**Background**

Small farms and spraying contractors treat steep, wet or broken fields that a tractor cannot enter. Battery drones spend most of the day on the charger. We want a petrol-electric crop-spraying quadcopter that is refuelled and refilled at the field's edge. It will be sold from a catalogue of farm machinery and serviced by the dealers.

**Goals**

- Carry 20 L of spray and apply it at any rate from 1 to 6 L/min, over a swath of at least 5 m.
- Peak lift of at least 1.7 times the full take-off weight, for gusts.
- If the engine stops at any moment, at least 60 s of hover remain for landing.
- At least 3 L of fuel usable at 15° of lean in any direction.
- One person packs it for transport, without tools, into a space of 1,000 x 1,000 x 1,000 mm.
- Spray is poured in from cans through an opening of at least 75 mm.
- One stop button takes the power from every drive.
- Any battery comes out alone, with hand tools, without opening the electronics or the plumbing.

**Constraints**

- Generator rating: 6.5 kW at 58 V, the class that the dealers already service.
- At most 50 kg without liquids, so that two people can lift it.
- The landing gear takes twice the full weight, also when one side lands first.
- It works outdoors in spray drift, dust, sun and splashed water, beside hot exhausts and petrol.
- 150 machines a year.
- A premium product: reliability and service come before price, but the small volume must not be loaded with heavy tooling costs.

---

**What the brief asks in numbers**

I budget 41.4 kg dry. With 20 kg of spray and 2.6 kg of fuel that makes 64 kg, or 628 N, at take-off. Each rotor then hovers at 157 N. I size the structure for 314 N on a rotor, twice that.

**Lifting 64 kg on 6.5 kW**

1. *Four 1,220 mm rotors.* Each turns at 1,900 rpm and 8.5 N m in hover, so four take 4 x 199 rad/s x 8.5 = 6.8 kW at the shafts. Rotors of 1,016 mm would need a fifth more, about 8.1 kW. The rotors stand 1,389 mm apart, which leaves about 168 mm between discs.
2. *Direct-drive outrunners.* The 100 x 28 mm stator is rated 9 N m and peaks at 19 N m, which is 5.4 kW at 2,700 rpm. A reducer would save motor mass but add gears and seals in spray drift. Two 6001 bearings carry each shaft; the lower one takes the lift.
3. *Buffer packs.* The generator gives 6,500 / 58 = 112 A. Spraying at full weight takes 149 A: 136 for the rotors, 13 for nozzles, pump and converters. Two 7-cell 6 Ah packs in series supply the other 37 A and the peaks of 453 A.
4. *A reserve rule.* I count on 5 of the 6 Ah. The machine turns home when 1.9 Ah are out, which leaves 3.1 Ah x 3,600 / 149 A = 75 s of hover. At full weight, 66 kg by the tally below, the way home still draws on the packs, and after about 40 s of it less than 60 s of hover would be left. For a longer way the flight controller turns home sooner, with the charge for that way and 60 s of hover still in hand; far fields then get less spray per flight.

**Folding four long arms beside one body**

5. *Arms from the body's corners.* The fold pins stand at x 250, y 300 mm from the middle, and each rotor is 595 mm further out. Arms from a central hub would be 983 mm long, with 309 N m at the root instead of 187, and the hub would take the tank's place.
6. *Leaning pins.* On upright pins the front and rear arms of one side would fold into the same space. All pins lean 11° aft, so front arms fold back and down, rear arms forward and up. After 126° the motors lie about 186 mm below and above the arm axis. A front bracket is the rear one turned over, so two hands serve four corners.
7. *Clevis, pin and bushes.* The clevis is milled from 7075, with 9 mm ears and 4 mm root radii where the moment passes. With 7 mm ears and 3 mm radii I estimate 404 MPa at its root at peak thrust; 1.5 times the load, the usual aircraft margin, would mean 606 MPa, where 7075-T6 breaks at about 570. The thicker ears bring the peak to about 404 x 7 / 9 = 314 MPa, and 1.5 times that is 471, under the yield of 503. A hardened 10 mm pin runs in bronze bushes 52 mm apart: 187 N m / 0.052 m = 3.6 kN, or 36 MPa on 10 x 10 mm.
8. *Latch and second lock.* Lift pushes the rear arms toward folding with 314 N x 0.595 m x cos 41.5° x sin 11° = 27 N m. Motor reaction adds about 17 N m at that thrust and the arm's weight takes a little off. At the keeper's 63 mm radius I estimate 650 N. A set screw preloads the hook to 700 N, the hook closes 4° past dead centre, and a sprung 6 mm pin locks the arm separately, open or folded.
9. *Carbon tubes, 50 x 46 mm.* At the sleeve's mouth 314 N x 0.525 m = 165 N m on 3,480 mm³ gives 47 MPa. Each tube is bonded and cross-bolted.

**One frame for tank, engine and electronics**

10. *Two rails and two cross beams.* The rails are 50 x 40 x 4 mm channels in 6061, open inward, so they also carry the looms. At a tank screw, 314 N x 0.674 m = 212 N m on 5,700 mm³ gives 37 MPa against a yield of 240.
11. *Balance.* The spray tank sits between the rails near the middle, the engine hangs behind it on four rubber mounts, and the packs go in the nose. A radiator with a fan hangs under each front arm. A bright aluminium channel shields the spray tank from the mufflers.
12. *Skids.* These are 25 x 3 mm tubes. Twice the tallied 66 kg on one skid puts 647 N on each leg, 112 mm outboard of its socket: 72 N m on 1,022 mm³, or 71 MPa at the socket's mouth, with some fore-and-aft bending on top.

**Liquids that move, leak and corrode**

13. *Spray tank in HDPE.* Its floor falls from both sides to an outlet on the centreline. The mounting inserts are moulded in and blind, so no fixing opens the wall. The filler's opening is 84 mm and leans 21° outward.
14. *Spinning-disc nozzles under the rear rotors.* They stand 1.47 m apart, in the downwash that must spread the spray. A boom would have to fold as well. The pump gives 8 L/min; anti-drip valves keep the hoses full.
15. *Fuel tank without holes in its floor.* A lip and a clamp hook into moulded grooves. Two pick-ups lie in opposite corners, and the one that runs dry passes no air.

**Power that can be cut and reached**

16. *Stop button.* Two contacts trip the packs' contactor, each through its own lead, because with a single lead one break would keep the rotors live. A third contact opens the generator's cut-out. The bus then has no source.
17. *Packs on hatches.* Each pack is screwed to a plate in the nose floor and comes down with it after its plug, the link and four screws. The front plate also carries the camera, whose lead is unplugged.
18. *Leads and hoses.* Arm leads run through beam, bracket and tube, round the fold side of the pin, so folding only slackens them. The flight electronics sit under a gasketed hood with membrane entries and a vent.

**Making 150 a year**

- Rails, beams, sleeves, motor mounts: sawn extrusions, drilled, bored or milled in jigs.
- Brackets, levers, hubs, controller cases: milled; they need radii that a cutter can reach.
- Decks, floor, straps, shield: 5052 sheet, laser-cut, with simple bends where needed.
- Tanks: rotationally moulded. Their scatter calls for wide screw holes and sponge linings.
- Hood: vacuum-formed ASA with 3° of draft. Nozzle stalks and collars: printed ASA.
- Lamp lenses: injection-moulded, 600 a year in two colours.
- Bought: generator set, stators and magnet rings, blades, tubes, packs, pumps, nozzles, radiators, control electronics.

**Assembly and service**

1. Bolt rails, beams and brackets together; add nose floor and skids.
2. Build the arms on the bench, pin them in, set latches and locks, and draw in the looms while the frame is open.
3. Lower the front deck over the standing leads and connect them from above.
4. Fit the rear deck, then the fuel tank on it, then generator and shield, then spray tank, pump and hood.
5. Put in the packs from below, test without blades, and fit the blades last.

**Check against the brief**

The larger packs that a full tank at 1 L/min would need are not in the model below, nor are the foam holders for the folded blades.

- 20 L at 1 to 6 L/min: met at 6 L/min, where the pump gives up to 8 L/min, the two nozzles take up to 10 and the tank is empty in 3.3 minutes. **Missed at 1 L/min**: a full tank would draw about 3.7 Ah from the packs at 64 kg, and 5 Ah at the 66 kg tallied below. At 66 kg every rate under about 2.6 L/min misses too, since 5 / 2.6 = 1.9 Ah. Jobs at 1 L/min could be filled to 16 L at the budgeted mass, but only to 14 L at the tallied one. A full tank needs 5 Ah for the job and 2.6 Ah for 60 s of hover, so packs of over 9 Ah instead of 6, and a longer nose. Their weight, the balance and the nose's length have to be worked out; or will 14 L do for the buyer?
- Swath of 5 m: to be tested.
- Peak lift: 4 x 314 N is 2.0 times 64 kg, and 1.94 times 66 kg. Met by calculation; motor torque still to be measured.
- Engine-out hover: 75 s when the machine turns home at 1.9 Ah, about 72 s at 66 kg. Hover then takes 155 A, 43 A more than the generator gives. A way home of 90 s at full weight needs 1.1 Ah and 60 s of hover 2.6 Ah, so the machine turns when 5 - 3.7 = 1.3 Ah are out. Met by calculation; to be flown.
- Fuel: about 3.5 L, with up to 0.3 L out of reach at 15°, which leaves 3.2 L. Met by calculation; the moulded tank's volume is still to be measured.
- Folded size: about 800 x 820 x 870 mm, without tools. Met. Four loose foam holders, one for each rotor's folded blades, come in the box.
- Filler, 84 mm: met. Stop button: met, also with one trip lead broken, since the other still opens the contactor; the break is reported and bars the next take-off. Battery access: met.
- Generator, 6.5 kW at 58 V: met.
- Dry mass: met. The tally of pieces is 43.6 kg, with about 0.25 kg for the thicker clevises and their longer pins. That is 2.2 kg over my own budget, so a full machine weighs 66 kg before coolant, which must be weighed and added to the hover and reserve sums.
- Landing on one side: not shown yet. The fore-and-aft bending, and the rail's 4 mm flange where it holds the socket, have to be worked out; then to be tested.
- Drift, dust, heat: to be tested.
- Price and tooling: not costed. The moulds for tanks, hood and lenses and the extrusion dies have to be priced and spread over 150 machines a year.

A proof still owed before release:

- The 314 MPa at the clevis root is only estimated, and a break there drops the machine. A clevis must hold 1.5 times peak thrust on the bench and pass a fatigue test.

Weak spots that remain:

- The latch preload is only some 50 N above the estimated peak load; the pull on the keeper at peak thrust is still to be measured, and the set screw's preload raised if it proves too low.
- The motors hover close to their rated torque, at 8.8 of 9 N m with 66 kg. Their winding temperature on a hot day decides whether they need a larger stator.
- About 3 spray tanks in 100 will need a hole eased, because their inserts scatter.

design.py (build123d, millimetres) builds the pieces and their assembly, and ends with product, the parts list, where each made piece names the folder of its shop programs. Its other words: bodies: what moves as one, the first standing still; joins: how the copies of a body hold; joints: a tree, each at 0 in the pose drawn; stops: copies that meet at the end of a range; loops: pins that close a linkage; springs: their two ends; cables: drawn only; order: each copy with the way it comes from, and how far; show: about six seconds of the product at work; carries: the load of its use; yearly: how many are made in a year; spec: the ratings, loads, sizes and flows of such a product; drives: what moves each axis; tools: tool points with their payload; balances: it walks, flies, swims or balances. Part 1 of 6:

FILE: design.py
"""Hybrid crop-spraying quadcopter: 20 L tank, 6.5 kW petrol generator, four cross-folding arms.

The nose points to -y. Corners are counted front left, front right, rear left, rear right.
"""

from functools import cache
from math import acos, asin, atan2, cos, degrees, hypot, radians, sin, sqrt, tan
from typing import NamedTuple

from build123d import *


class Drilling(NamedTuple):
    """A hole from its mouth. tap is the thread's size, thread its length; fit marks a reamed hole, blind one that ends in the drill's point."""

    at: tuple
    along: tuple
    d: float
    depth: float
    tap: int = 0
    thread: float = 0
    fit: bool = False
    blind: bool = False


UP, DOWN = (0, 0, 1), (0, 0, -1)
LEFT, RIGHT = (-1, 0, 0), (1, 0, 0)
FORE, AFT = (0, -1, 0), (0, 1, 0)
BOTH = (-1, 1)
CORNERS = [(-1, -1), (1, -1), (-1, 1), (1, 1)]

# Screws and nuts
PITCH = {3: 0.5, 4: 0.7, 5: 0.8, 6: 1.0, 8: 1.25, 10: 1.0}  # M10 is fine
CLEAR = {3: 3.4, 4: 4.5, 5: 5.5, 6: 6.6, 8: 8.4}
CAP_HEAD = {3: 5.5, 4: 7, 5: 8.5, 6: 10}
BUTTON_HEAD = {3: 5.7, 4: 7.6, 5: 9.5, 6: 10.5, 8: 14}
LOCKNUT = {3: (5.5, 2.4, 4), 4: (7, 3.2, 5), 5: (8, 4.7, 6.2)}  # across flats, hexagon, overall
FLANGE_HEAD = {4: (9.4, 0.8)}  # ISO 7380-2: across, thick
CLINCH = {4: (5.4, 7.9), 5: (6.4, 8.7)}  # shank, body

# Axes
AXIS_Z = 550
PIN_X, PIN_Y = 250, 300
ARM_ANGLE, ARM_LENGTH = 41.5, 595
PIN_LEAN = 11  # every fold pin leans aft: front arms fold down, rear arms up
ARM_RISE = degrees(asin(sin(radians(ARM_ANGLE)) * sin(radians(PIN_LEAN))))  # tube against the clevis ears
SLEEVE_ROLL = degrees(atan2(sin(radians(PIN_LEAN)) * cos(radians(ARM_ANGLE)), cos(radians(PIN_LEAN))))  # about the tube, to the left or the right
ARM_SWEEP = degrees(atan2(sin(radians(ARM_ANGLE)) * cos(radians(PIN_LEAN)), cos(radians(ARM_ANGLE))))
BLADE_FOLD = 90

# Centre frame
BODY_X = 166
RAIL_H, RAIL_W, RAIL_WALL = 50, 40, 4
RAIL_FRONT, RAIL_REAR = -336, 370
RAIL_Z0, RAIL_Z1 = AXIS_Z - RAIL_H / 2, AXIS_Z + RAIL_H / 2
RAIL_X = BODY_X - RAIL_W / 2
BEAM, BEAM_WALL, BEAM_BOSS, BEAM_BOLT = 41.5, 2, 8.5, 14
BEAM_END = BODY_X - RAIL_WALL
CABLE_BORE, BEAM_WINDOW, BEAM_WINDOW_X = 22, 20, (116, 88)  # every hole on an arm lead's way passes its plug
RAIL_CABLE_BORE = CABLE_BORE + 0.5  # the cable bush is pressed in the bracket alone and passes the rail freely
PLATE = 2
DECK_Z = RAIL_Z1 + PLATE
NOSE_Y, NOSE_R, NOSE_REAR = -385, 45, -182
NOTCH_W, NOTCH_H, NOTCH_DEPTH = 110, 5, 7
FLOOR_FLANGE = (100, 46)  # half width and height of the rear wall
FLOOR_SCREWS_Y, DECK_SCREWS_Y, REAR_SCREWS_Y = (-329, -256), (-329, -214), (135, 262, 350)
LOOM_SLOT, PACK_SLOT = (115.5, -235, 22, 84), (2, -271, 76, 17)  # x, y and size of the sealed entries in the front deck
LEAD_SLOT, HOSE_SLOT = (26, -267, 30, 16), (-84, 356, 62, 16)  # x, y, length, width
VENT_AT, VENT_D = (-70, -284), 6  # lets the sealed bay and its barometer breathe
DRIVER_HOLE, SCREW_GUIDE = 13.25, (12, 13)  # a tank screw's flange floats in its guide as far as its shank does in the rail
STOP_SWITCH_D = 16

# Arm bracket, in its leaning frame: x outward, y away from the middle, z along the pin
FOOT_X = PIN_X - BODY_X
FOOT, FOOT_Y, FOOT_TOP = 11, -36, 25
SLOT, EAR, EAR_R, EAR_END, EAR_CUT = 34, 9, 16, 20, -38
SLOT_PLAY = 0.5  # under the upper ear; the pin's shoulder takes it up
EAR_SLOPE = (-56, -32)
WALL_Y = (26, 40)
WEB_N, WEB, WEB_TIP = 45, 8, 44
LUG_U, LUG_N, LUG_Z = 4, 65, (-12, 19)
ADJUSTER_AT, ADJUSTER_LENGTH = (28, -6), 25  # u and z of the set screw on which the open arm stops: it sets the latch's preload and takes up scatter and wear
BRACKET_R, SLOT_R = 10.5, 8.5
EAR_ROOT_R, EAR_EDGE_R = 4, 1  # where ears and foot meet wall and web, and along the upper ear's inner end: the arm's moment passes here
LATTICE, LATTICE_AT, LATTICE_RIB, LATTICE_DEPTH = (34, 48), (-59, -7), 4, 7
PIN_D, PIN_SHOULDER, BUSH_D, BUSH_FLANGE, BUSH_LENGTH = 10, 14, 14, 20, 10
PIN_WASHER, DISC_STACK = (6.4, 17, 3), 2.5  # DIN 7349, on two DIN 2093 disc springs of 3.1 free height
DOWEL_PRESS = 0.02  # dowel holes are reamed under size
DOWEL_PLAY = 0.1  # in the rail, so that both dowels of a foot go in
FOOT_DOWELS, FOOT_DOWEL, FOOT_DOWEL_DEPTH = [(-28, 9), (29, -2)], (6, 10), 7.5  # they set the rotor upright and take the arm's twist
STOP_AT, STOP_AF, STOP_LENGTH, STOP_DOME, STOP_SHIM = (-28, -6.5), 13, 30, 20, (8, 14, 1)
STAY, STAY_R, STAY_KINK, STAY_END, STAY_FLANGE = 3, 3, -40, -140, 30
STAY_SCREWS = [(-30, 2), (-56, -8)]
STAY_RAIL_Y, STAY_RAIL_Z = (-78, -126), -12

# Root sleeve and latch: u runs along the tube, n across it toward the web
TUBE_D, TUBE_BORE, TUBE_START, GLUE = 50, 46, 12, 0.1
SLEEVE_R, SLEEVE_U, SLEEVE_BOLT, SLEEVE_BOLT_D = 29, (-16, 70), 56, 5.1
LEAD_IN = 0.6  # on every bore that the tube enters
PAD_W, PAD_H, PAD_FACE = 22, 33, 31
RIB_N, RIB_Z = 44, (7, 12)  # the ribs stand clear of the web
GAP_U, GAP_Z, GAP_R = 6, 16, 7.5  # the cables leave here when the arm is folded
KEEPER, KEEPER_D = (50, 39), 5
# The hook's flat face shuts past dead centre, so the keeper's pull holds the lever on its heel: 650 N at peak thrust shut it with 1.1 N m, beside the spring's 0.45.
# The adjuster is set to 700 N at the keeper, about 45 N at the grip over centre, so that no flight load lifts the arm off it.
HOOK_REACH, HOOK_WRAP, OVER_CENTRE = 24, 11, 4
HOOK_FLAT, HOOK_RAMP = 6, 0.5  # where the flat ends, and what the ramp before it draws in
HOOK_SLOT, HEEL, HEEL_X, HEEL_T = 8, (-7, -11), -4.5, 3.6
LEVER_Z, LEVER_T, LEVER_GRIP, LEVER_PIN_D = 7, 10, 20, 4
LEVER_TAIL, LEVER_BACK, LEVER_STEP, LEVER_LENGTH, LEVER_TIP = (-21.5, 2.4), 10, 39, 80, (-20, -16)
SPRING_AT, SPRING_SEATS = -16, (6.5, 5)  # deep enough to keep the spring at every angle
SPRING_D, SPRING_WIRE, SPRING_COILS, SPRING_FREE = 7, 1, 9, 25  # 28 N shut
HOOK_ANGLE = degrees(atan2(-KEEPER[0], KEEPER[1]))  # the way the keeper leaves
LEVER_PIVOT = (KEEPER[0] - HOOK_REACH * cos(radians(HOOK_ANGLE)), KEEPER[1] - HOOK_REACH * sin(radians(HOOK_ANGLE)))
LEVER_OPEN = degrees(asin((LEVER_PIVOT[1] - WEB_N - WEB) / hypot(*LEVER_TAIL)) + atan2(LEVER_TAIL[1], -LEVER_TAIL[0]))
SPRING_FITTED = LEVER_PIVOT[1] + LEVER_TAIL[1] - WEB_N - WEB + sum(SPRING_SEATS)
STOP_CENTRE = (FOOT_X - FOOT - STOP_SHIM[2] - STOP_LENGTH + STOP_DOME, -STOP_AT[0])
ARM_FOLD = ARM_SWEEP + 90 - degrees(atan2(STOP_CENTRE[1], STOP_CENTRE[0]) - acos((RIB_N + STOP_DOME) / hypot(*STOP_CENTRE)))

# Arm lock: a sprung pin in the lower ear enters the sleeve's flange, both when the arm is open and when it is folded
LOCK_R, LOCK_D, LOCK_PLAY, LOCK_STROKE, LOCK_THREAD = 25, 6, 0.4, 6, (10, 11)
LOCK_ANGLE = 180 - ARM_FOLD  # from the open tube
FLANGE_W, FLANGE_Z, FLANGE_U, FLANGE_R, KEEL_FLAT = 60, (-35, -25), (-36, 26), 26, 30

# Arm end: origin on the tube's axis under the rotor, x outward
TUBE_END = 19
MOUNT_X, MOUNT_R, MOUNT_TOP, MOUNT_NECK = (-52, 50), 29, 34, 21
WING, WING_T, WING_R = 39, 5, 44
KEEL_W, KEEL_Z, KEEL_END, SLIT = 22, -42, 36, 2
PINCH_X, PINCH_Z = (-40, -20, 12), -35
MOUNT_SLOTS, MOUNT_SLOT, MOUNT_SLOT_Z = [(-25, 6), (26, 9)], 32, -2  # place and width, length, height
MOUNT_DOTS, MOUNT_DOT_D = [(-12, 0), (12, 0), (0, -14)], 3
RAW_BORE = 48  # mount and saddle as extruded
HOSE_X, HOSE_BORE = -4, 16
BASE_SCREW = (16, 34)
BASE_D, BASE_T, BASE_BEVEL, BASE_BORE, SPIGOT_D, SPIGOT_H = 86, 6, 2, 23, 34, 2
TOWER_D, STATOR_SEAT_D, STATOR_Z, STATOR_D = 36, 42, (50, 78), 100
YOKE_D, TOOTH_W, SHOE, STATOR_WINDOW, STATOR_WINDOW_R = 72, 3.5, (2, 5.5), (20, 11), 27
COIL_R, COIL_W, COIL_END = (36.5, 47.3), (6, 7.8), 3  # a coil widens with its slot
SHAFT_D, BEARING_D, BEARING_W, BEARING_Z = 12, 28, 8, (42, 72)  # 6001-2RS C3
BEARING_SEATS, PRELOAD_GAP = (BEARING_D - 0.01, BEARING_D + 0.02), 1.5  # the lower ring is pressed and takes the lift; the upper one slides on a wave washer
TOWER_TOP = BEARING_Z[1] + BEARING_W
BELL_D, BELL_WALL, BELL_Z, BELL_ROOF, BELL_CHAMFER = 112, 2, (43, 90), 4, 3
BELL_BORE, BELL_BOSS, BELL_PAD, BELL_LEDGE = 13, 16, 46, 2
MAGNET_Z, MAGNETS, TEETH = (49, 79), 42, 36
MAGNET, BACK_IRON, AIR_GAP = (1.7, 6), 1.8, 0.5
FLUTES, FLUTE_DEPTH, FLUTE_R = 8, 0.4, 7
VENTS, VENT_R, VENT = 16, 48, (4, 11)
HEAD_D, HEAD_H = 20, 3
HUB_D, HUB_T, HUB_SCREW, PILLAR_D, PILLAR_TOP = 48, 6, (9, 16), 26, 104
PIVOT_X, PIVOT_D, PIVOT_SEAT, TIE_SEAT = 33, 10, 3, 2.5
ROOT_R, ROOT_T, ROOT_NECK = 13, 11, 34
NYLON_T, WAVE_GAP = 2, 0.6
BLADE_Z = PILLAR_TOP + NYLON_T + ROOT_T / 2
TIE_Z, TIE_T, TIE_W = BLADE_Z + ROOT_T / 2 + WAVE_GAP, 5, 24
TIE_HOLES, TIE_HOLE_D, TIE_HOLE_PITCH = 4, 6, 12
BLADE_SWING = (145.5, 135.3)  # leading edge first until it meets the tie, trailing edge first until it meets the hub
BLADE_EDGE = 1.0  # land at both edges
# 48 inch blade: station, leading edge y and z, trailing edge y and z, thickness
BLADE = [
    (16, 11, 0, -11, 0, 6),
    (26, 14, 0.5, -14, 0, 6),
    (38, 19, 2, -21, -1.5, 6),
    (52, 22, 5, -32, -5, 6),
    (68, 25, 9, -50, -11, 6),
    (90, 28, 10, -57, -12, 6),
    (125, 29, 11.5, -60, -12, 6),
    (190, 29, 12, -58, -10, 5.5),
    (280, 26, 12, -50, -5, 5),
    (380, 22, 11, -41, -2, 4.5),
    (480, 18, 10, -31, 1, 3.5),
    (545, 15, 10, -24, 3, 3),
    (565, 14, 11, -21, 4, 3),
    (577, 11, 15, -17, 10, 2.5),
]

# Motor controller on its saddle
ESC_X, ESC_W, ESC_Z, ESC_WALL = (-187, -62), 50, (31, 66), 2.5
ESC_ROOF, ESC_CHAMFER, ESC_RECESS = 7, 2.5, (40, 22, 8)
ESC_FINS, ESC_FIN_PITCH, ESC_FIN_DEPTH, ESC_FIN_GAP = 8, 7, 4, 5
ESC_COLLAR, ESC_FLUTE, ESC_SPOT = 18, (6, 1), (9, 0.6, 50)  # the end toward the motor: its length, the groove and the round spot in its sides
ESC_BOARD_Z = 41
SADDLE_MID, SADDLE_LENGTH, SADDLE_R, SADDLE_WINDOW = -139, 66, 27.5, 25
SADDLE_TOP = ESC_Z[0] - PLATE
ESC_SCREWS = [(SADDLE_MID + 26 * a, 20.5 * b) for a, b in CORNERS]
ESC_CABLE_BORE, PHASE_BORE, PHASE_D, PHASE_Y, PHASE_Z = 20, 8, 6, (-10.5, 0, 10.5), 36

# Position lamp
LENS_D, LENS_SKIRT, LENS_DOME, LENS_WALL, LENS_TAB = 54, 29, 19, 2, (16, 41)
LAMP_BOARD_D, BOARD_T = 45, 1.6

# Radiator under each front arm
RADIATOR_MID, RADIATOR, RADIATOR_TOP = -333, (392, 114, 26), -71
HANGER_X, HANGER_Y, HANGER_T, HANGER_R, HANGER_Z = 70, 52, 10, 28.5, -36
HANGERS_X = [RADIATOR_MID + a * HANGER_X for a in BOTH]
FAN, FAN_T, FAN_HOLES, FAN_FLANGE = 120, 38, 105, 3  # 120 mm fan standard
COOLANT_PORT = (-178, 22)

# Nozzle under each rear motor
STALK_W, STALK_HEAD, STALK_SCREW, STALK_ACCESS = 28, (72, 8), (30, 6), 6
STALK_DUCT, STALK_WAY = 10, [(1, -60), (1, -71, 19), (54, -176, 19), (54, -205)]
STALK_NECK, STALK_CHEEK, STALK_SHOULDER = (-14, 6), 5, -70
STALK_ELBOW, STALK_FOOT = (64, -174), (10, 29, -203)
STALK_BOLT = (19, -213)
NOZZLE_X, NOZZLE_D, NOZZLE_Z, DISC_D = 55, 43, (-201, -256), 76
COLLAR_Z, COLLAR_WALL, COLLAR_EAR = (-204, -223), 3, 30

# Landing gear
LEG_D, LEG_WALL, LEG_BEND = 25, 3, 55
LEG_Y, LEG_KNEE_Z, SKID_X, SKID_Y = 210, 430, 258, 410
PAD_D, PAD_LENGTH, PAD_Y = 66, 150, 247
SOCKET_D, SOCKET_H, SOCKET_FLANGE, SOCKET_SCREW = 32, 60, (40, 64, 6), (11, 24)
SOCKET_Z = RAIL_Z0 - PLATE  # the front sockets clamp the nose floor, the rear ones a shim
LEG_BOLT_Z = SOCKET_Z - 35

# Hood
GASKET, GASKET_FREE, GASKET_W = 2, 3, 8  # foam, squeezed by a third
HOOD_Z, HOOD_WALL, HOOD_DRAFT, HOOD_REAR_R = DECK_Z + GASKET, 2, 3, 20
HOOD_PLAY = 0.5  # the rim stands inside the deck's edge, clear of the brackets
HOOD_WASHER, HOOD_WASHER_FITTED = (4.1, 9, 1), 0.8
HOOD_ROOF = (641, 655)  # front, rear
HOOD_EAVE = (140, 7)  # where the roof turns down, and by how much
VALLEY_Z, VALLEY_X = 627, (60, 84)
DOME_Y, DOME_D, DOME_Z = -270, 70, 652
SPINE_W, SPINE_Y, SPINE_Z = 100, -335, 636
ANTENNA_AT, ANTENNA_D, ANTENNA_H, PEDESTAL_Z = (146, -250), 25, 41, 666
CLIP, CLIP_W, CLIP_H, CLIP_SCREW_Z = 1.5, 16, 43, 612

# Spray tank, 22 L to the brim
TANK_WALL, INSERT_COLLAR = 3, 3
TANK_Z = RAIL_Z1 + INSERT_COLLAR
TANK_X, TANK_Y, TANK_R = 123, (-163, 50), 26
TANK_TOP_Y = (-178, 108)
TANK_TOP = [(165, 629), (64, 670), (38, 638), (-38, 638), (-68, 669), (-150, 661), (-165, 644)]
TANK_FLOOR = (272, 244)  # at the side, in the middle
TANK_RECESS = (46, 3)
TANK_SCREWS_Y, TANK_PAD = (-120, 20), (32, 240)
TANK_SCREW_HOLE, TANK_PAD_HOLE = 6.5, 15  # round the flanged M4 screws and the inserts' collars, which scatter with the tank's shrinkage
FILLER_AT, FILLER_TILT, FILLER_D, FILLER_PITCH, FILLER_NECK = (150, 36, 694), 21, 100, 6, 72
CAP_D, CAP_H, CAP_WALL, CAP_LOBES = 120, 25, 4, 8
CAP_WINDOW = (21, 4)  # in the skirt, under the seal
TETHER_RING, TETHER_LUG = (-26, -21), 70
CAP_SEAL, CAP_SEAL_FREE = 2, 2.4
OUTLET_Y, OUTLET_D, OUTLET_Z, OUTLET_CAP = -90, 32, 203, (44, 22)
OUTLET_ELBOW = (20, 28)  # the barb's reach forward, and its depth under the neck
OUTLET_PITCH, THREAD_START, THREAD_PLAY = 4, 7, 0.3

# Pump group on the tank's front
PUMP_Y = TANK_Y[0] + TANK_RECESS[1] - INSERT_COLLAR
PUMP_Z, PORT_Y, PORT_Z, PORT_X = 388, -196, 382, 51
PUMP_HOLE = 5.5  # under flanged M4 screws: the moulded-in inserts scatter with the tank's shrinkage
PUMP_SCREWS = [(29 * a, 409 + 8 * b) for a, b in CORNERS]
VALVE_Y, VALVE_Z = -181, (284, 334)
VALVE_SCREW_X, VALVE_EAR = 25.5, 10  # the ears stand out far enough for the screws' flanges to float clear of the body
VALVE_SCREWS = [(VALVE_SCREW_X * a, 310 + 16 * b) for a, b in CORNERS]
METER_X, METER_Z = -71, 456
METER_SCREWS = [(METER_X + 11 * a, METER_Z + 6) for a in BOTH]
RETURN_X, ELBOW_D = 72, 14
RETURN_HOSE, RETURN_BEND, RETURN_BARB, RETURN_BORE = 15, 10, (10, 10), 7  # a soft elbow between two barbs lets the tank's wall bulge
PORT_THREAD, PORT_COLLAR, PORT_SEAL, PORT_HEXAGON = (14, 1.5), 1, (14, 20, 1.5), (17, 4)  # M14x1.5 with a bonded seal

# Fuel tank, 3.5 L, and header tank
FUEL_PAD, FUEL_PAD_HOLE = (316, 150, 6), 12  # it carries the whole floor, 3.8 mm clear of the screws' heads
FUEL_RIB = (28, 16, 3)  # across the floor, over the controller's screws: width at its foot and top, and height
FUEL_Z, FUEL_Y = DECK_Z + FUEL_PAD[2], (115, 281)
FUEL_TOP = [(165, 656), (-62, 656), (-80, 675), (-120, 678), (-165, 640)]
FUEL_NECK_Y, FUEL_NECK_D, FUEL_NECK_Z, FUEL_PITCH = 180, 42, 679, 4
SENDER_AT, SENDER_D, SENDER_TEE = (72, 200), 20, (9, -27)  # the tee's reach and height
# Two pick-ups lie in opposite corners, and the one that runs dry shuts: at 15 degrees of tilt, any way, under 0.3 L stay out of reach.
PICK_UPS, PICK_UP_SIZE = [(-143, 138), (143, 258)], (18, 14, 20)  # across, high, and to the barb's end
FUEL_GROOVE, FUEL_GROOVE_Z, FUEL_LIPS = (26, 10), 612, (200, 80)  # the deck's lip and a clamp hook into moulded grooves: no hole lies under the fuel
LINING, FUEL_CLAMP_FOOT, FUEL_CLAMP_TRAVEL = 3, 26, 3  # sponge on both lips and the clamp's slots, each way, take the moulding's scatter and swell
FUEL_CLAMP_SCREWS, FUEL_WASHER = [(a * 28, FUEL_Y[1] + LINING + 16) for a in BOTH], (4.3, 9, 0.8)
HEADER_AT, HEADER_TURN, HEADER, HEADER_FEET = (40, 334), -21, (150, 40, 92), [(-55, 8), (12, 10)]

# Generator set and its cradle
ENGINE_Y, ENGINE_Z, ENGINE_PAD, ENGINE_SCREW = 190, 400, 40, 22
STRAP_Y, STRAP, STRAP_W, STRAP_X, STRAP_SCREW = (85, 345), 3, 40, 121, 11
BEARER_X, BEARER, BEARER_OVER = 88, (20, 8), 15
MOUNT_D, MOUNT_H = 25, 20
STRAP_Z = ENGINE_Z + ENGINE_PAD - MOUNT_H
SHIELD, SHIELD_Y, SHIELD_Z, SHIELD_SCREWS_Z = 3, (56, 112), (250, 385, 480), (438, 468)  # cheeks' front and the web; foot, web's top, cheeks' top
COOLANT_PUMP_AT, COOLANT_PUMP_SCREW = (84, 331), (12, 34)  # y and z on the left cheek
SEPARATOR_AT, SEPARATOR_Z, SEPARATOR_SCREWS = (-134.5, 128), 506, [(-154, 116), (-154, 140)]
THROTTLE_Z, THROTTLE_X, SERVO_Y, HORN, THROTTLE_SWING = 58, 22, -48, 14, 80
CONTROLLER_Y, CONTROLLER, CONTROLLER_SCREW, CONTROLLER_FOOT = 190, (160, 100, 38), (70, 40), 12
CONTROLLER_SCREWS = [(a * CONTROLLER_SCREW[0], CONTROLLER_Y + b * CONTROLLER_SCREW[1]) for a, b in CORNERS]
IGNITION_AT, IGNITION_BOX, IGNITION_SCREW, IGNITION_SOCKET = (82, 345), (50, 30, 76), (17, 30), (10, 60)  # y and z on the right cheek
FUEL_PUMP_AT, FUEL_PUMP_SCREW = (-98, 328), 24

# Nose equipment
CAMERA_Y, CAMERA_Z, CAMERA, CAMERA_LAMP_X = -345, 497, (100, 30, 38), 34
CAMERA_BRACKET_W, CAMERA_SCREW_X, CAMERA_SCREW_Y = 48, 15, -362
# Each pack stands on a hatch and comes down with it through the floor: pull the link and the pack's plug, and undo four screws.
PACK, PACK_Y, PACK_PAD, PACK_PAD_X = (208, 58, 44), (-352, -221), (24, 54, 4), 70
BAY, HATCH, HATCH_SCREW = (212, 62), (244, 66), (114, 20)
HATCH_SCREWS = [(a * HATCH_SCREW[0], y + b * HATCH_SCREW[1]) for y in PACK_Y for a, b in CORNERS]
PACK_SOCKET_AT, PACK_SOCKET = (36, 20), (34, 14, 10)  # a keyed two-pole socket in the pack's underside
PACK_PLUG, PACK_LEAD_D, PACK_LEAD_PITCH, PACK_LEAD_Z = (44, 22, 14), 10, 11, 513  # 35 mm2 leads, under the floor
CHARGE_X, CHARGE_SOCKET = 92, (14, 10)  # each pack is charged and balanced in place through its hatch
POWER_Y, POWER_X, POWER_EDGES, POWER_T, POWER_POST = -227, 92, (-44, 37), 3.2, 8
POWER_NOTCH = (44, -33)  # half width and the y of its inner edge, for the leads that come up from the nose
POWER_SCREWS = [(a * x, y) for a in BOTH for x, y in ((86, -39), (56, -17), (85, 31))]
ARM_PLUG, SMALL_PLUG = (10, 26), (10.2, 5.2, 20, 5)  # 7 mm bullet pair: across, high; XT30 mated: long, wide, high, pitch
BULLET = (10, 9.5)  # the male half's body and pin; on the board plus is female and minus male, so no lead fits the wrong pole
PLUG_PIN, SMALL_PIN, TERMINAL_PIN = 7, 1.8, 8.5  # the holes for their soldered pins
ARM_PLUGS = [(a * x, y + 9 * b) for a, b in CORNERS for x, y in ((72, -27), (82, -18))]  # plus and minus of each corner
TERMINAL, BUS_LUG = (18, 14), (28, 20)  # square and high; the lug's reach and height
PACK_TERMINALS, PACK_RISER_Y = [(-18, 14.5), (4, 14.5)], PACK_SLOT[1]  # their lugs are screwed on from above, once the deck is down
GENERATOR_TERMINALS, SMALL_PLUGS = [(60, 6), (34, 25)], [(-50, -2), (53, -35), (-53, -35)]  # pump, converter, avionics supply
LINK_AT, LINK_BOX, LINK_SCREWS = (-98, -288), (52, 50, 19), [(20, 17), (-4, -16)]  # joins the packs in series, through the link and the contactor
LINK_POSTS, LINK_OUTLETS_Z = [(6, 17, 14, 28), (-10, 17, 8, 15)], (544.5, 533.5)  # bus leads and both stop leads: x, y, across, high; plus and minus
HEIGHT_RADAR_AT, HEIGHT_RADAR_SCREW = (84, -288), 24
FLIGHT_CONTROLLER, FLIGHT_Y, DAMPER = (78, 50, 18), -314, 3
MODULE_X, MODULE_Y, CONVERTER_AT, RADAR_Y = 84, -348, (143, -272), -369.5
COMPASS, COMPASS_DOWN = (20, 24, 40), 150  # behind the front left leg, far from the heavy leads

# Where the leads pass the front deck: x, y and diameter
LOOM_X = (110.5, 120.5)
NOSE_LEADS = {"link": (-28, -271, 3), "camera": (26, -267, 3), "radar": (33, -267, 3)}
TANK_LEADS = {"pump": (-108.5, -206, 4), "spray": (-108.5, -198.5, 4), "compass": (-115.5, -198.5, 3)}  # these go round the rear pack's way out
PACK_LEADS = [(x, PACK_RISER_Y, PACK_LEAD_D) for x, y in PACK_TERMINALS]
ARM_LEADS = [(LOOM_X[k % 2] * (1 if x > 0 else -1), POWER_Y + y, 6) for k, (x, y) in enumerate(ARM_PLUGS)]
SIGNAL_LEADS = [(a * LOOM_SLOT[0], -272, 4) if b < 0 else (a * LOOM_X[1], -245, 4) for a, b in CORNERS]
GENERATOR_LEADS = [(LOOM_SLOT[0] + 1, POWER_Y + y, 9) for x, y in GENERATOR_TERMINALS]
ENGINE_SUPPLY_LEAD, ENGINE_SIGNAL_LEAD = (109, -211.5, 4), (-LOOM_SLOT[0], -218, 4)
LOOM_LEADS = [*ARM_LEADS, *SIGNAL_LEADS, *GENERATOR_LEADS, *TANK_LEADS.values(), ENGINE_SUPPLY_LEAD, ENGINE_SIGNAL_LEAD]


def tapped(at, along, size, thread, through=False):
    """A tapped hole, drilled three pitches deeper than its thread."""
    return Drilling(at, along, round(size - PITCH[size], 2), thread + 3 * PITCH[size] * (not through), size, thread)


def swept(u, n):
    """A point along and across the open tube, in the bracket's plan."""
    a = radians(ARM_SWEEP)
    return (u * cos(a) - n * sin(a), u * sin(a) + n * cos(a))


def polar(r, angle):
    return (r * cos(radians(angle)), r * sin(radians(angle)))


def rotated(point, angle):
    return tuple(Vector(point).rotate(Axis.Z, angle))[:2]


def rail_holes(side):
    """The holes of a side rail, and the clinch nuts that some of them take: (size, place, way it faces)."""
    x, inner = side * RAIL_X, side * BEAM_END
    top, bottom, inward = RAIL_Z1 - RAIL_WALL, RAIL_Z0 + RAIL_WALL, (-side, 0, 0)
    nuts = [(4, (x, y, top), DOWN) for y in DECK_SCREWS_Y + REAR_SCREWS_Y]
    nuts += [(4, (x, y, bottom), UP) for y in FLOOR_SCREWS_Y]
    nuts += [(5, (x + a * SOCKET_SCREW[0], end * LEG_Y + b * SOCKET_SCREW[1], bottom), UP) for end in BOTH for a, b in CORNERS]
    nuts += [(5, (x, y + a * STRAP_SCREW, bottom), UP) for y in STRAP_Y for a in BOTH]
    nuts += [(5, (inner, end * (PIN_Y + y), AXIS_Z + end * STAY_RAIL_Z), inward) for end in BOTH for y in STAY_RAIL_Y]
    nuts += [(4, (*at, bottom), UP) for at in SEPARATOR_SCREWS if side < 0]
    holes = [Drilling(tuple(Vector(at) - Vector(way) * RAIL_WALL), way, CLINCH[size][0], RAIL_WALL) for size, at, way in nuts]
    for end in BOTH:
        holes += [Drilling((side * BODY_X, end * PIN_Y, AXIS_Z), inward, RAIL_CABLE_BORE, RAIL_WALL)]
        holes += [Drilling((side * BODY_X, end * PIN_Y + a * BEAM_BOLT, AXIS_Z + b * BEAM_BOLT), inward, CLEAR[6], RAIL_WALL) for a, b in CORNERS]
        places = [rotated(at, -PIN_LEAN) for at in FOOT_DOWELS]
        holes += [Drilling((side * BODY_X, end * (PIN_Y + y), AXIS_Z + end * z), inward, FOOT_DOWEL[0] + DOWEL_PLAY, RAIL_WALL, fit=True) for y, z in places]
    holes += [Drilling((x, y, RAIL_Z1), DOWN, TANK_SCREW_HOLE, RAIL_WALL) for y in TANK_SCREWS_Y]
    holes += [Drilling((x, y, RAIL_Z0), UP, DRIVER_HOLE, RAIL_WALL) for y in TANK_SCREWS_Y]
    if side < 0:
        holes += [Drilling((-BODY_X, 0, AXIS_Z), inward, STOP_SWITCH_D, RAIL_WALL)]
    return holes, nuts


BEAM_HOLES = [
    *[tapped((end * BEAM_END, a * BEAM_BOLT, b * BEAM_BOLT), (-end, 0, 0), 6, 19) for end in BOTH for a, b in CORNERS],
    *[Drilling((a * x, -BEAM / 2, 0), AFT, BEAM_WINDOW, BEAM) for a in BOTH for x in BEAM_WINDOW_X],
]
BRACKET_BOLTS = [polar(BEAM_BOLT * sqrt(2), 45 + PIN_LEAN + 90 * k) for k in range(4)]
BRACKET_FOOT_HOLES = [
    Drilling((-FOOT_X, 0, 0), RIGHT, CABLE_BORE, FOOT),
    *[Drilling((-FOOT_X, y, z), RIGHT, CLEAR[6], FOOT) for y, z in BRACKET_BOLTS],
    tapped((-FOOT_X, *STOP_AT), RIGHT, 8, FOOT, through=True),
    *[Drilling((-FOOT_X, y, z), RIGHT, FOOT_DOWEL[0] - DOWEL_PRESS, FOOT_DOWEL_DEPTH, fit=True, blind=True) for y, z in FOOT_DOWELS],
]
LOCK_AT = swept(*polar(LOCK_R, LOCK_ANGLE))
BRACKET_PIN_HOLES = [
    Drilling((0, 0, SLOT + EAR), DOWN, PIN_D, 2 * (SLOT + EAR), fit=True),
    Drilling((0, 0, SLOT + EAR), DOWN, PIN_SHOULDER, EAR, fit=True),
    Drilling((*swept(*LEVER_PIVOT), LUG_Z[1]), DOWN, LEVER_PIN_D - DOWEL_PRESS, LUG_Z[1] - LUG_Z[0], fit=True),
    *[tapped((x, y, -SLOT - EAR), UP, 5, EAR, through=True) for x, y in STAY_SCREWS],
]
BRACKET_LOCK_HOLE = tapped((*LOCK_AT, -SLOT - EAR), UP, LOCK_THREAD[0], EAR, through=True)
BRACKET_ADJUSTER_HOLE = tapped((*swept(ADJUSTER_AT[0], LUG_N), ADJUSTER_AT[1]), (*swept(0, -1), 0), 6, LUG_N - WEB_N, through=True)
BRACKET_SPRING_SEAT = Drilling((*swept(LEVER_PIVOT[0] + SPRING_AT, WEB_N + WEB), LEVER_Z), (*swept(0, -1), 0), SPRING_D + 0.5, SPRING_SEATS[0])
SLEEVE_PIN = Vector(sin(radians(ARM_RISE)), 0, cos(radians(ARM_RISE)))
KEEPER_X = KEEPER[0] / cos(radians(ARM_RISE))
SLEEVE_HOLES = [
    Drilling(tuple(SLEEVE_PIN * PAD_FACE), tuple(-SLEEVE_PIN), BUSH_D, 2 * PAD_FACE, fit=True),
    *[Drilling(tuple(Vector(KEEPER_X, a * KEEPER[1], 0) + SLEEVE_PIN * 13), tuple(-SLEEVE_PIN), KEEPER_D - DOWEL_PRESS, 26, fit=True) for a in BOTH],
    *[Drilling(tuple(Vector(*polar(LOCK_R, angle), -PAD_FACE).rotate(Axis.Y, ARM_RISE)), tuple(SLEEVE_PIN), LOCK_D + LOCK_PLAY, 8.2, blind=True) for angle in (-LOCK_ANGLE, LOCK_ANGLE, 180)],
    *[Drilling((SLEEVE_BOLT, 0, a * SLEEVE_R), (0, 0, -a), SLEEVE_BOLT_D, SLEEVE_R - TUBE_BORE / 2) for a in BOTH],
]
MOUNT_HOLES = [
    *[Drilling((a * BASE_SCREW[0], b * BASE_SCREW[1], MOUNT_TOP), DOWN, CLEAR[4], WING_T) for a, b in CORNERS],
    *[Drilling((x, KEEL_W / 2, PINCH_Z), FORE, CLEAR[4], KEEL_W / 2) for x in PINCH_X],
    *[tapped((x, -KEEL_W / 2, PINCH_Z), AFT, 4, (KEEL_W - SLIT) / 2, through=True) for x in PINCH_X],
    *[tapped((a * STALK_SCREW[0], a * STALK_SCREW[1], KEEL_Z), UP, 4, 10) for a in BOTH],
    tapped((0, MOUNT_R, 0), FORE, 4, MOUNT_R - TUBE_D / 2 + 1, through=True),
    *[Drilling((x, a * MOUNT_R, z), (0, -a, 0), MOUNT_DOT_D, 11) for a in BOTH for x, z in MOUNT_DOTS],
]
BASE_HOLES = [tapped((a * BASE_SCREW[0], b * BASE_SCREW[1], MOUNT_TOP), UP, 4, BASE_T, through=True) for a, b in CORNERS]
BELL_PAD_Z = BELL_Z[1] - 8
BELL_HOLES = [tapped((a * HUB_SCREW[0], b * HUB_SCREW[1], BELL_Z[1]), DOWN, 4, BELL_Z[1] - BELL_PAD_Z, through=True) for a, b in CORNERS]
SADDLE_HOLES = [
    Drilling((SADDLE_MID, 0, SADDLE_TOP), DOWN, ESC_CABLE_BORE, 8),
    Drilling((SADDLE_MID, -SADDLE_R, -4), AFT, SADDLE_WINDOW, 2 * SADDLE_R),
    *[tapped((x, y, SADDLE_TOP), DOWN, 3, 8) for x, y in ESC_SCREWS],
]
HANGER_HOLES = [
    *[Drilling((a * HANGER_Y, HANGER_Z, HANGER_T / 2), AFT, CLEAR[4], 6) for a in BOTH],
    tapped((HANGER_R, 0, HANGER_T / 2), LEFT, 4, HANGER_R - TUBE_D / 2 + 1, through=True),
]
BEARER_HOLES = [Drilling((0, y, BEARER[1] / 2), DOWN, CLEAR[6], BEARER[1]) for y in (*STRAP_Y, ENGINE_Y - ENGINE_SCREW, ENGINE_Y + ENGINE_SCREW)]
HOOD_SIDE_X = BODY_X - HOOD_PLAY - (CLIP_SCREW_Z - HOOD_Z) * tan(radians(HOOD_DRAFT))
HOOD_HOLES = [
    *[Drilling((a * HOOD_SIDE_X, y, CLIP_SCREW_Z), (-a * cos(radians(HOOD_DRAFT)), 0, -sin(radians(HOOD_DRAFT))), CLEAR[4], HOOD_WALL + 1) for a in BOTH for y in DECK_SCREWS_Y],
    *[Drilling((a * ANTENNA_AT[0], ANTENNA_AT[1], PEDESTAL_Z), DOWN, 8.5, HOOD_WALL + 1) for a in BOTH],
]
INSERT, PORT_INSERT, INSERT_LENGTH = (12, 6.5, 8), (22, 17, 19), 9  # collar, neck, and the hexagon that anchors it, across flats
TANK_INSERTS = [
    *[((a * RAIL_X, y, TANK_Z), UP) for a in BOTH for y in TANK_SCREWS_Y],
    *[((x, PUMP_Y + INSERT_COLLAR, z), AFT) for x, z in PUMP_SCREWS + VALVE_SCREWS],
    *[((x, TANK_Y[0], z), AFT) for x, z in METER_SCREWS],
]
TANK_HOLES = [
    Drilling((RETURN_X, TANK_Y[0] + INSERT_LENGTH, PORT_Z), AFT, RETURN_BARB[0], TANK_WALL + 1),
    Drilling((0, OUTLET_Y, OUTLET_Z), UP, 18, TANK_WALL + 1),
]
FUEL_HOLES = [
    Drilling((*SENDER_AT, FUEL_TOP[0][1]), DOWN, SENDER_D, TANK_WALL + 1),
    Drilling((0, FUEL_NECK_Y, FUEL_NECK_Z), DOWN, 25, TANK_WALL + 1),
]
FILLER = Pos(FILLER_AT) * Rot(0, FILLER_TILT, 0)
OUTLET, FUEL_NECK = Pos(0, OUTLET_Y, OUTLET_Z) * Rot(180, 0, 0), Pos(0, FUEL_NECK_Y, FUEL_NECK_Z)
HEADER_SCREWS = [tuple(Vector(HEADER_AT) + Vector(foot).rotate(Axis.Z, HEADER_TURN))[:2] for foot in HEADER_FEET]


# Features

def outline(*points):
    """A closed sketch through (x, y) or (x, y, corner radius)."""
    with BuildSketch() as sketch:
        turn = sum(a[0] * b[1] - a[1] * b[0] for a, b in zip(points, points[1:] + points[:1]))
        Polygon(*[p[:2] for p in (points if turn > 0 else points[::-1])], align=None)
        for x, y, radius in (p for p in points if len(p) > 2):
            fillet(sketch.vertices().sort_by_distance((x, y, 0))[0], radius)
    return sketch.sketch


def mirrored(*half):
    """The points of an outline that is symmetric about its y axis."""
    return (*half, *[(-p[0], *p[1:]) for p in half[::-1] if p[0]])


def prism(sketch, axis, start, end, mode=Mode.ADD):
    """Extrudes a sketch from start to end: along x it lies in (y, z), along y in (x, z), along z in (x, y)."""
    plane, way = {"x": (Plane.YZ, RIGHT), "y": (Plane.XZ, AFT), "z": (Plane.XY, UP)}[axis]
    extrude(Pos(Vector(way) * min(start, end)) * (plane * sketch), abs(end - start), dir=way, mode=mode)


def turned(*points, mode=Mode.ADD):
    """Revolves an outline of (radius, z) about z."""
    revolve(Plane.XZ * outline(*points), Axis.Z, mode=mode)


def cylinder(d, start, end):
    run = Vector(end) - Vector(start)
    return Solid.make_cylinder(d / 2, run.length, Plane(start, z_dir=run))


def rod(d, start, end, mode=Mode.ADD):
    add(cylinder(d, start, end), mode=mode)


def block(x, y, z, radius=0, along=Axis.Z, mode=Mode.ADD):
    """A box between pairs of coordinates, with the edges along one axis rounded."""
    box = Solid.make_box(*(abs(b - a) for a, b in (x, y, z)), Plane((min(x), min(y), min(z))))
    add(box.fillet(radius, box.edges().filter_by(along)) if radius else box, mode=mode)


def seat(at, way, across=None):
    """A place whose z points the given way."""
    return Location(Plane(at, x_dir=across, z_dir=way))


def span(size, middle=0):
    return (middle - size / 2, middle + size / 2)


def drill(holes):
    """Cuts holes; a thread is drawn plain, at its major diameter."""
    for sizes in ([(hole, hole.d, hole.depth) for hole in holes], [(hole, hole.tap, hole.thread) for hole in holes if hole.tap]):
        cuts = [cylinder(d, Vector(hole.at) - Vector(hole.along) * 0.5, Vector(hole.at) + Vector(hole.along) * depth) for hole, d, depth in sizes]
        if cuts:
            add(cuts, mode=Mode.SUBTRACT)


def creases(shape):
    """The edges at which two faces meet at an angle."""
    sides = {}
    for face in shape.faces():
        for edge in face.edges():
            sides.setdefault(edge, []).append(face.normal_at(edge @ 0.5))
    return ShapeList(edge for edge, normals in sides.items() if len(normals) == 2 and normals[0].get_angle(normals[1]) > 2)


def strip(thickness, *points):
    """The section of bent sheet whose left face runs through (x, y) or (x, y, inner radius)."""
    corners = [Vector(p[:2]) for p in points]
    ways = [(b - a).normalized() for a, b in zip(corners, corners[1:])]
    near, far = [], []
    for point, corner, before, after in zip(points, corners, ways[:1] + ways, ways + ways[-1:]):
        other = corner + (before + after).cross(Vector(UP)) * (thickness / (1 + before.dot(after)))
        leftward = before.cross(after).Z > 0
        near.append((*point[:2], *[r + thickness * (not leftward) for r in point[2:]]))
        far.append((other.X, other.Y, *[r + thickness * leftward for r in point[2:]]))
    return outline(*near, *far[::-1])


# Centre frame

def side_rail(side):
    with BuildPart() as rail:
        toe, web = side * (BODY_X - RAIL_W), side * BEAM_END
        section = outline((toe, RAIL_Z0), (side * BODY_X, RAIL_Z0), (side * BODY_X, RAIL_Z1), (toe, RAIL_Z1), (toe, RAIL_Z1 - RAIL_WALL),
                          (web, RAIL_Z1 - RAIL_WALL), (web, RAIL_Z0 + RAIL_WALL), (toe, RAIL_Z0 + RAIL_WALL))
        prism(section, "y", RAIL_FRONT, RAIL_REAR)
        drill(rail_holes(side)[0])
    return rail.part


def make_left_rail():
    return side_rail(-1)


def make_right_rail():
    return side_rail(1)

def beam_section():
    """A square tube with a screw port in each corner; the arm cables run in its middle."""
    with BuildSketch() as section:
        RectangleRounded(BEAM, BEAM, 2)
        Rectangle(BEAM - 2 * BEAM_WALL, 2 * BEAM_BOSS, mode=Mode.SUBTRACT)
        Rectangle(2 * BEAM_BOSS, BEAM - 2 * BEAM_WALL, mode=Mode.SUBTRACT)
        void = section.face().inner_wires()[0].vertices()
        fillet([v for v in void if max(abs(v.X), abs(v.Y)) < BEAM_BOSS + 1], 5)
        fillet([v for v in section.face().inner_wires()[0].vertices() if max(abs(v.X), abs(v.Y)) > BEAM / 2 - BEAM_WALL - 0.1], 1)
        with GridLocations(2 * BEAM_BOLT, 2 * BEAM_BOLT, 2, 2):
            Circle((6 - PITCH[6]) / 2, mode=Mode.SUBTRACT)
    return section.sketch


def make_cross_beam():
    with BuildPart() as beam:
        prism(beam_section(), "x", -BEAM_END, BEAM_END)
        drill(BEAM_HOLES)
    return beam.part


def make_nose_floor():
    bend = SOCKET_FLANGE[1] / 2 - LEG_Y
    wall = bend + 2 * PLATE
    with BuildPart() as floor:
        with BuildSketch():
            add(outline(*mirrored((BAY[0] / 2, PACK_Y[0] + BAY[1] / 2, 3), (BAY[0] / 2, NOSE_Y), (BODY_X, NOSE_Y, NOSE_R), (BODY_X, bend, 6))))
            with Locations((0, PACK_Y[1])):
                RectangleRounded(*BAY, 3, mode=Mode.SUBTRACT)
            with Locations([(a * RAIL_X, y) for a in BOTH for y in FLOOR_SCREWS_Y]):
                Circle(CLEAR[4] / 2, mode=Mode.SUBTRACT)
            with Locations([(a * RAIL_X, -LEG_Y) for a in BOTH]), GridLocations(2 * SOCKET_SCREW[0], 2 * SOCKET_SCREW[1], 2, 2):
                Circle(CLEAR[5] / 2, mode=Mode.SUBTRACT)
            with Locations(HATCH_SCREWS):
                Circle(CLINCH[4][0] / 2, mode=Mode.SUBTRACT)
            with Locations([(HEIGHT_RADAR_AT[0] + a * HEIGHT_RADAR_SCREW, HEIGHT_RADAR_AT[1]) for a in BOTH]):
                Circle(CLEAR[4] / 2, mode=Mode.SUBTRACT)
            with Locations(LEAD_SLOT[:2]):  # leads to camera and radar
                SlotOverall(*LEAD_SLOT[2:], mode=Mode.SUBTRACT)
            with Locations(LINK_AT):
                with Locations(LINK_SCREWS):
                    Circle(CLEAR[4] / 2, mode=Mode.SUBTRACT)
                for x, y, d, high in LINK_POSTS:
                    with Locations((x, y)):
                        Circle(d / 2 + 0.5, mode=Mode.SUBTRACT)
        extrude(amount=PLATE)
        prism(strip(PLATE, (wall, FLOOR_FLANGE[1]), (wall, 0, PLATE), (bend - 1, 0)), "x", *span(2 * FLOOR_FLANGE[0]))
    return floor.part


def make_battery_hatch():  # the front one also carries the camera; in the rear one those holes drain the bay
    wide, front = HATCH[0] / 2, -HATCH[1] / 2
    with BuildPart() as hatch:
        with BuildSketch():
            add(outline(*mirrored((NOTCH_W / 2, front + NOTCH_DEPTH, 2), (NOTCH_W / 2, front, 2), (wide, front, 6), (wide, -front, 6))))
            with GridLocations(2 * HATCH_SCREW[0], 2 * HATCH_SCREW[1], 2, 2):
                Circle(CLEAR[4] / 2, mode=Mode.SUBTRACT)
            with GridLocations(2 * PACK_PAD_X, 0, 2, 1):
                Circle(CLEAR[4] / 2, mode=Mode.SUBTRACT)
            with Locations([(a * CAMERA_SCREW_X, CAMERA_SCREW_Y - PACK_Y[0]) for a in BOTH]):
                Circle(CLINCH[4][0] / 2, mode=Mode.SUBTRACT)
            with Locations(PACK_SOCKET_AT):
                RectangleRounded(PACK_SOCKET[0] + 3, PACK_SOCKET[1] + 3, 2, mode=Mode.SUBTRACT)
            with Locations((CHARGE_X, 0)):
                Circle(CHARGE_SOCKET[0] / 2 + 0.5, mode=Mode.SUBTRACT)
        extrude(amount=PLATE)
    return hatch.part


def make_nose_bumper():
    with BuildPart() as bumper:
        radius = NOSE_R - PLATE
        prism(strip(PLATE, (BODY_X, RAIL_FRONT), (BODY_X, NOSE_Y, radius), (-BODY_X, NOSE_Y, radius), (-BODY_X, RAIL_FRONT)), "z", 0, RAIL_H)
        notch = outline(*mirrored((NOTCH_W / 2, -1), (NOTCH_W / 2, NOTCH_H, 4)))
        prism(notch, "y", NOSE_Y - 1, NOSE_Y + PLATE + 1, Mode.SUBTRACT)
    return bumper.part


def nose_outline(inset=0):
    return outline(*mirrored((BODY_X - inset, NOSE_Y + inset, NOSE_R - inset), (BODY_X - inset, NOSE_REAR - inset, HOOD_REAR_R - inset)))


def loom_slot(side):
    return (side * LOOM_SLOT[0], *LOOM_SLOT[1:])


def make_front_deck():  # carries the avionics
    with BuildPart() as deck:
        with BuildSketch():
            add(nose_outline())
            with Locations([(a * RAIL_X, y) for a in BOTH for y in DECK_SCREWS_Y]):
                Circle(CLEAR[4] / 2, mode=Mode.SUBTRACT)
            with Locations([(x, POWER_Y + y) for x, y in POWER_SCREWS]):
                Circle(2.1, mode=Mode.SUBTRACT)  # clinch standoffs
            for x, y, *size in (loom_slot(-1), loom_slot(1), PACK_SLOT):
                with Locations((x, y)):
                    RectangleRounded(*size, 4, mode=Mode.SUBTRACT)
            with Locations(VENT_AT):
                Circle(VENT_D / 2, mode=Mode.SUBTRACT)
        extrude(amount=PLATE)
    return deck.part


def fuel_lip(y, way, level, off=LINING):
    """The knee and the tip of a lip that stands off the lower flank of a groove in the fuel tank."""
    knee, reach, slant = FUEL_GROOVE_Z - FUEL_GROOVE[0] / 2 - level, FUEL_GROOVE[1] - 2, off / sqrt(2)
    return (y - way * off, knee + off * tan(radians(22.5)), 1 + off), (y + way * (reach - slant), knee + reach + slant)


def make_rear_deck():  # carries the fuel and header tanks
    lip = FUEL_Y[0] - LINING
    front = lip + PLATE
    with BuildPart() as deck:
        with BuildSketch():
            add(outline(*mirrored((BODY_X, front, 4), (BODY_X, RAIL_REAR, 8))))
            with Locations([(a * RAIL_X, y) for a in BOTH for y in REAR_SCREWS_Y], HEADER_SCREWS):
                Circle(CLEAR[4] / 2, mode=Mode.SUBTRACT)
            with Locations(FUEL_CLAMP_SCREWS):
                Circle(CLINCH[4][0] / 2, mode=Mode.SUBTRACT)
            with Locations(CONTROLLER_SCREWS):
                Circle(CLEAR[4] / 2, mode=Mode.SUBTRACT)
            with Locations([(FUEL_PUMP_AT[0] + a * FUEL_PUMP_SCREW, FUEL_PUMP_AT[1]) for a in BOTH]):
                Circle(CLEAR[4] / 2, mode=Mode.SUBTRACT)
            with Locations(HOSE_SLOT[:2]):  # fuel and coolant hoses
                SlotOverall(*HOSE_SLOT[2:], mode=Mode.SUBTRACT)
        extrude(amount=PLATE)
        prism(strip(PLATE, *fuel_lip(FUEL_Y[0], 1, RAIL_Z1)[::-1], (lip, PLATE, PLATE), (front + 1, PLATE)), "x", *span(FUEL_LIPS[0]))
    return deck.part


# Hood

def hood_form(inset, skirt=0):
    """The hood's outside, or its inside at one wall's inset. skirt: how far it runs on below the rim."""
    rise, top, rim = HOOD_ROOF[1] - HOOD_ROOF[0], PEDESTAL_Z + 10, inset + HOOD_PLAY
    lean = (top - HOOD_Z) * tan(radians(HOOD_DRAFT))
    with BuildPart() as form:
        loft([Pos(0, 0, HOOD_Z - skirt) * nose_outline(rim - skirt * tan(radians(HOOD_DRAFT))), Pos(0, 0, top) * nose_outline(rim + lean)], ruled=True)
        ridge = HOOD_ROOF[0] - inset
        floor = VALLEY_Z - inset
        shift = inset * 0.4
        eave = (BODY_X + 5, ridge - HOOD_EAVE[1] * 1.2)
        sections = []
        for y, up in ((NOSE_Y - 1, 0), (NOSE_REAR + 1, rise)):
            half = [(BODY_X + 5, HOOD_Z - skirt - 1), (eave[0], eave[1] + up), (HOOD_EAVE[0], ridge + up, 60 - inset),
                    (VALLEY_X[1] + shift, ridge + up, 8 - inset), (VALLEY_X[0] + shift, floor, 6 + inset)]
            sections.append(Pos(0, y, 0) * (Plane.XZ * outline(*mirrored(*half))))
        loft(sections, ruled=True, mode=Mode.INTERSECT)
        fillet([e for e in creases(form.part) if e.center().Z > HOOD_Z + 1], 4 - inset)
        tail = NOSE_REAR - 8 - 0.7 * inset
        spine = outline((SPINE_Y, floor - 0.5), (DOME_Y, SPINE_Z - inset), (tail - 4, SPINE_Z - inset, 4 - inset), (tail, floor - 0.5), (tail, floor - 5), (SPINE_Y, floor - 5))
        with BuildPart():
            prism(spine, "x", -SPINE_W, SPINE_W)
            flank = outline(*mirrored((SPINE_W / 2 + 10 - 1.4 * inset, VALLEY_Z - 8), (SPINE_W / 2 - 8 - 1.4 * inset, SPINE_Z + 1)))
            prism(flank, "y", NOSE_Y, NOSE_REAR, Mode.INTERSECT)
        for at, d, z, flare in [((0, DOME_Y), DOME_D, DOME_Z, 6), *[((a * ANTENNA_AT[0], ANTENNA_AT[1]), ANTENNA_D + 3, PEDESTAL_Z, 2) for a in BOTH]]:
            boss = outline((0, VALLEY_Z - 5), (d / 2 + flare - 0.9 * inset, VALLEY_Z - 5), (d / 2 - 0.9 * inset, z - inset, 3 + flare / 3 - inset), (0, z - inset))
            add(Pos(at) * Solid.revolve(Plane.XZ * boss.face(), 360, Axis.Z))
    return form.part


def make_hood():
    with BuildPart() as hood:
        add(hood_form(0))
        add(hood_form(HOOD_WALL), mode=Mode.SUBTRACT)
        drill(HOOD_HOLES)
    return hood.part


def make_hood_gasket():
    with BuildPart() as gasket:
        with BuildSketch():
            add(nose_outline())
            add(nose_outline(GASKET_W), mode=Mode.SUBTRACT)
            with Locations([(a * (BODY_X - GASKET_W), y) for a in BOTH for y in DECK_SCREWS_Y]):
                RectangleRounded(2 * (GASKET_W - 3), CLIP_W + 3, 1, mode=Mode.SUBTRACT)
        extrude(amount=GASKET_FREE)
    return gasket.part


CLIP_X = BODY_X - HOOD_PLAY - HOOD_WALL - RAIL_X + GASKET * tan(radians(HOOD_DRAFT))
CLIP_NUT = Pos(HOOD_SIDE_X - RAIL_X, 0, CLIP_SCREW_Z - DECK_Z) * Rot(0, -90 - HOOD_DRAFT, 0) * Pos(0, 0, HOOD_WALL + CLIP)


def make_hood_clip():
    with BuildPart() as clip:
        prism(strip(CLIP, (CLIP_X - CLIP_H * tan(radians(HOOD_DRAFT)), CLIP_H), (CLIP_X, 0, CLIP), (-8, 0)), "y", *span(CLIP_W))
        Cylinder(CLEAR[4] / 2, 10, mode=Mode.SUBTRACT)
        with Locations(CLIP_NUT):
            Cylinder(CLINCH[4][0] / 2, 6, mode=Mode.SUBTRACT)
    return clip.part


# Fold joint

def bracket_plan(lug):
    """The clevis seen along its pin, with or without the latch lug."""
    corner = (EAR_END, (WEB_TIP - EAR_END * cos(radians(ARM_SWEEP))) / sin(radians(ARM_SWEEP)), 3)
    heel = ((WALL_Y[1] * cos(radians(ARM_SWEEP)) - WEB_N - WEB) / sin(radians(ARM_SWEEP)), WALL_Y[1], BRACKET_R)
    tip = [(*swept(WEB_TIP, LUG_N), 3), (*swept(LUG_U + 8, LUG_N), 3), (heel[0] - 2, WALL_Y[1], BRACKET_R)] if lug else [swept(WEB_TIP, WEB_N + WEB), heel]
    return outline((-FOOT_X, FOOT_Y), (-FOOT_X + FOOT + 5, FOOT_Y, 3), (-45, -EAR_R, BRACKET_R), (EAR_END, -EAR_R, EAR_R), corner, *tip, (-FOOT_X, WALL_Y[1]))


def bracket_slot():
    """The room between the ears, seen from the tube's side; the top ear stops short of the foot."""
    return outline((-FOOT_X + FOOT, -SLOT, SLOT_R), (EAR_END + 20, -SLOT), (EAR_END + 20, SLOT + SLOT_PLAY), (EAR_CUT, SLOT + SLOT_PLAY, EAR_EDGE_R), (EAR_CUT, SLOT + 30), (-FOOT_X + FOOT, SLOT + 30))


def bracket_bay():
    """The sleeve's room between the ears in (u, z), seen across the open tube."""
    return outline((-24, -SLOT), (80, -SLOT), (80, SLOT + SLOT_PLAY), (-24, SLOT + SLOT_PLAY))


def clevis_room(section, start, floor):
    """A room of the clevis that runs along y, with round roots at its floor."""
    with BuildPart() as room:
        prism(section, "y", start, floor)
        fillet(room.faces().sort_by(Axis.Y)[-1].edges(), EAR_ROOT_R)
    return room.part


def bracket_slope():
    top = SLOT + EAR
    return outline((-FOOT_X - 30, FOOT_TOP), (EAR_SLOPE[0], FOOT_TOP, BRACKET_R), (EAR_SLOPE[1], top), (EAR_SLOPE[1], top + 30), (-FOOT_X - 30, top + 30))


def bracket_lattice():
    """Four pockets that leave crossed ribs in the wall."""
    with BuildSketch() as lattice:
        with Locations(LATTICE_AT):
            Rectangle(*LATTICE)
            for a in BOTH:
                Rectangle(100, LATTICE_RIB, rotation=a * degrees(atan2(LATTICE[1], LATTICE[0])), mode=Mode.SUBTRACT)
        fillet(lattice.vertices(), 2.75)
    return lattice.sketch


def lever_slots():
    """The lever's room in (u, z): through the web for its hook, down to the web for its tail."""
    low, high = span(LEVER_T + 1, LEVER_Z)
    return [outline((u, low, 3.1), (WEB_TIP + 10, low), (WEB_TIP + 10, high), (u, high, 3.1)) for u in (LEVER_PIVOT[0] - HOOK_SLOT, LUG_U + 4)]


def bracket_outline():
    with BuildPart() as body:
        prism(bracket_plan(False), "z", -SLOT - EAR, SLOT + EAR)
        prism(bracket_plan(True), "z", *LUG_Z)
    return body.part


@cache
def arm_bracket():
    with BuildPart() as bracket:
        add(bracket_outline())
        prism(bracket_slope(), "y", FOOT_Y - 1, LUG_N, Mode.SUBTRACT)
        add(clevis_room(bracket_slot(), FOOT_Y - 1, WALL_Y[0]), mode=Mode.SUBTRACT)
        add(Rot(0, 0, ARM_SWEEP) * clevis_room(bracket_bay(), 0, WEB_N), mode=Mode.SUBTRACT)
        prism(bracket_lattice(), "y", WALL_Y[1] - LATTICE_DEPTH, WALL_Y[1] + 1, Mode.SUBTRACT)
        for slot, floor in zip(lever_slots(), (WEB_N - 1, WEB_N + WEB)):
            extrude(Rot(0, 0, ARM_SWEEP) * Pos(0, floor, 0) * (Plane.XZ * slot), LUG_N, dir=(*swept(0, 1), 0), mode=Mode.SUBTRACT)
        drill([*BRACKET_FOOT_HOLES, *BRACKET_PIN_HOLES, BRACKET_LOCK_HOLE, BRACKET_ADJUSTER_HOLE, BRACKET_SPRING_SEAT])
    return bracket.part


def make_right_bracket():
    return arm_bracket()


def make_left_bracket():
    with BuildPart() as bracket:
        add(mirror(arm_bracket(), Plane.YZ, mode=Mode.PRIVATE))
    return bracket.part


# The stay lies on the lower ear, levels out at a kink, and turns up along the rail. Its frame is level, on the pin.
STAY_TAB = Rot(-PIN_LEAN, 0, 0) * Pos(0, 0, -SLOT - EAR)
STAY_KINK_AT = (STAY_TAB * Pos(0, STAY_KINK, 0)).position
STAY_INNER_X, STAY_KINK_X, STAY_FLANGE_Y = -FOOT_X + 12, -4, -66


def stay_tab():
    """The part that lies on the ear, from the start of the kink."""
    start = STAY_KINK + (STAY_R + STAY) * tan(radians(PIN_LEAN / 2))
    with BuildSketch() as tab:
        add(outline((STAY_INNER_X, start), (STAY_KINK_X, start), (EAR_END - 3, -10, 12), (EAR_END - 3, 14, 12), (STAY_INNER_X, 14, 4)))
        Circle(PIN_D / 2 + 0.25, mode=Mode.SUBTRACT)
        with Locations(STAY_SCREWS):
            Circle(CLEAR[5] / 2, mode=Mode.SUBTRACT)
    return tab.sketch
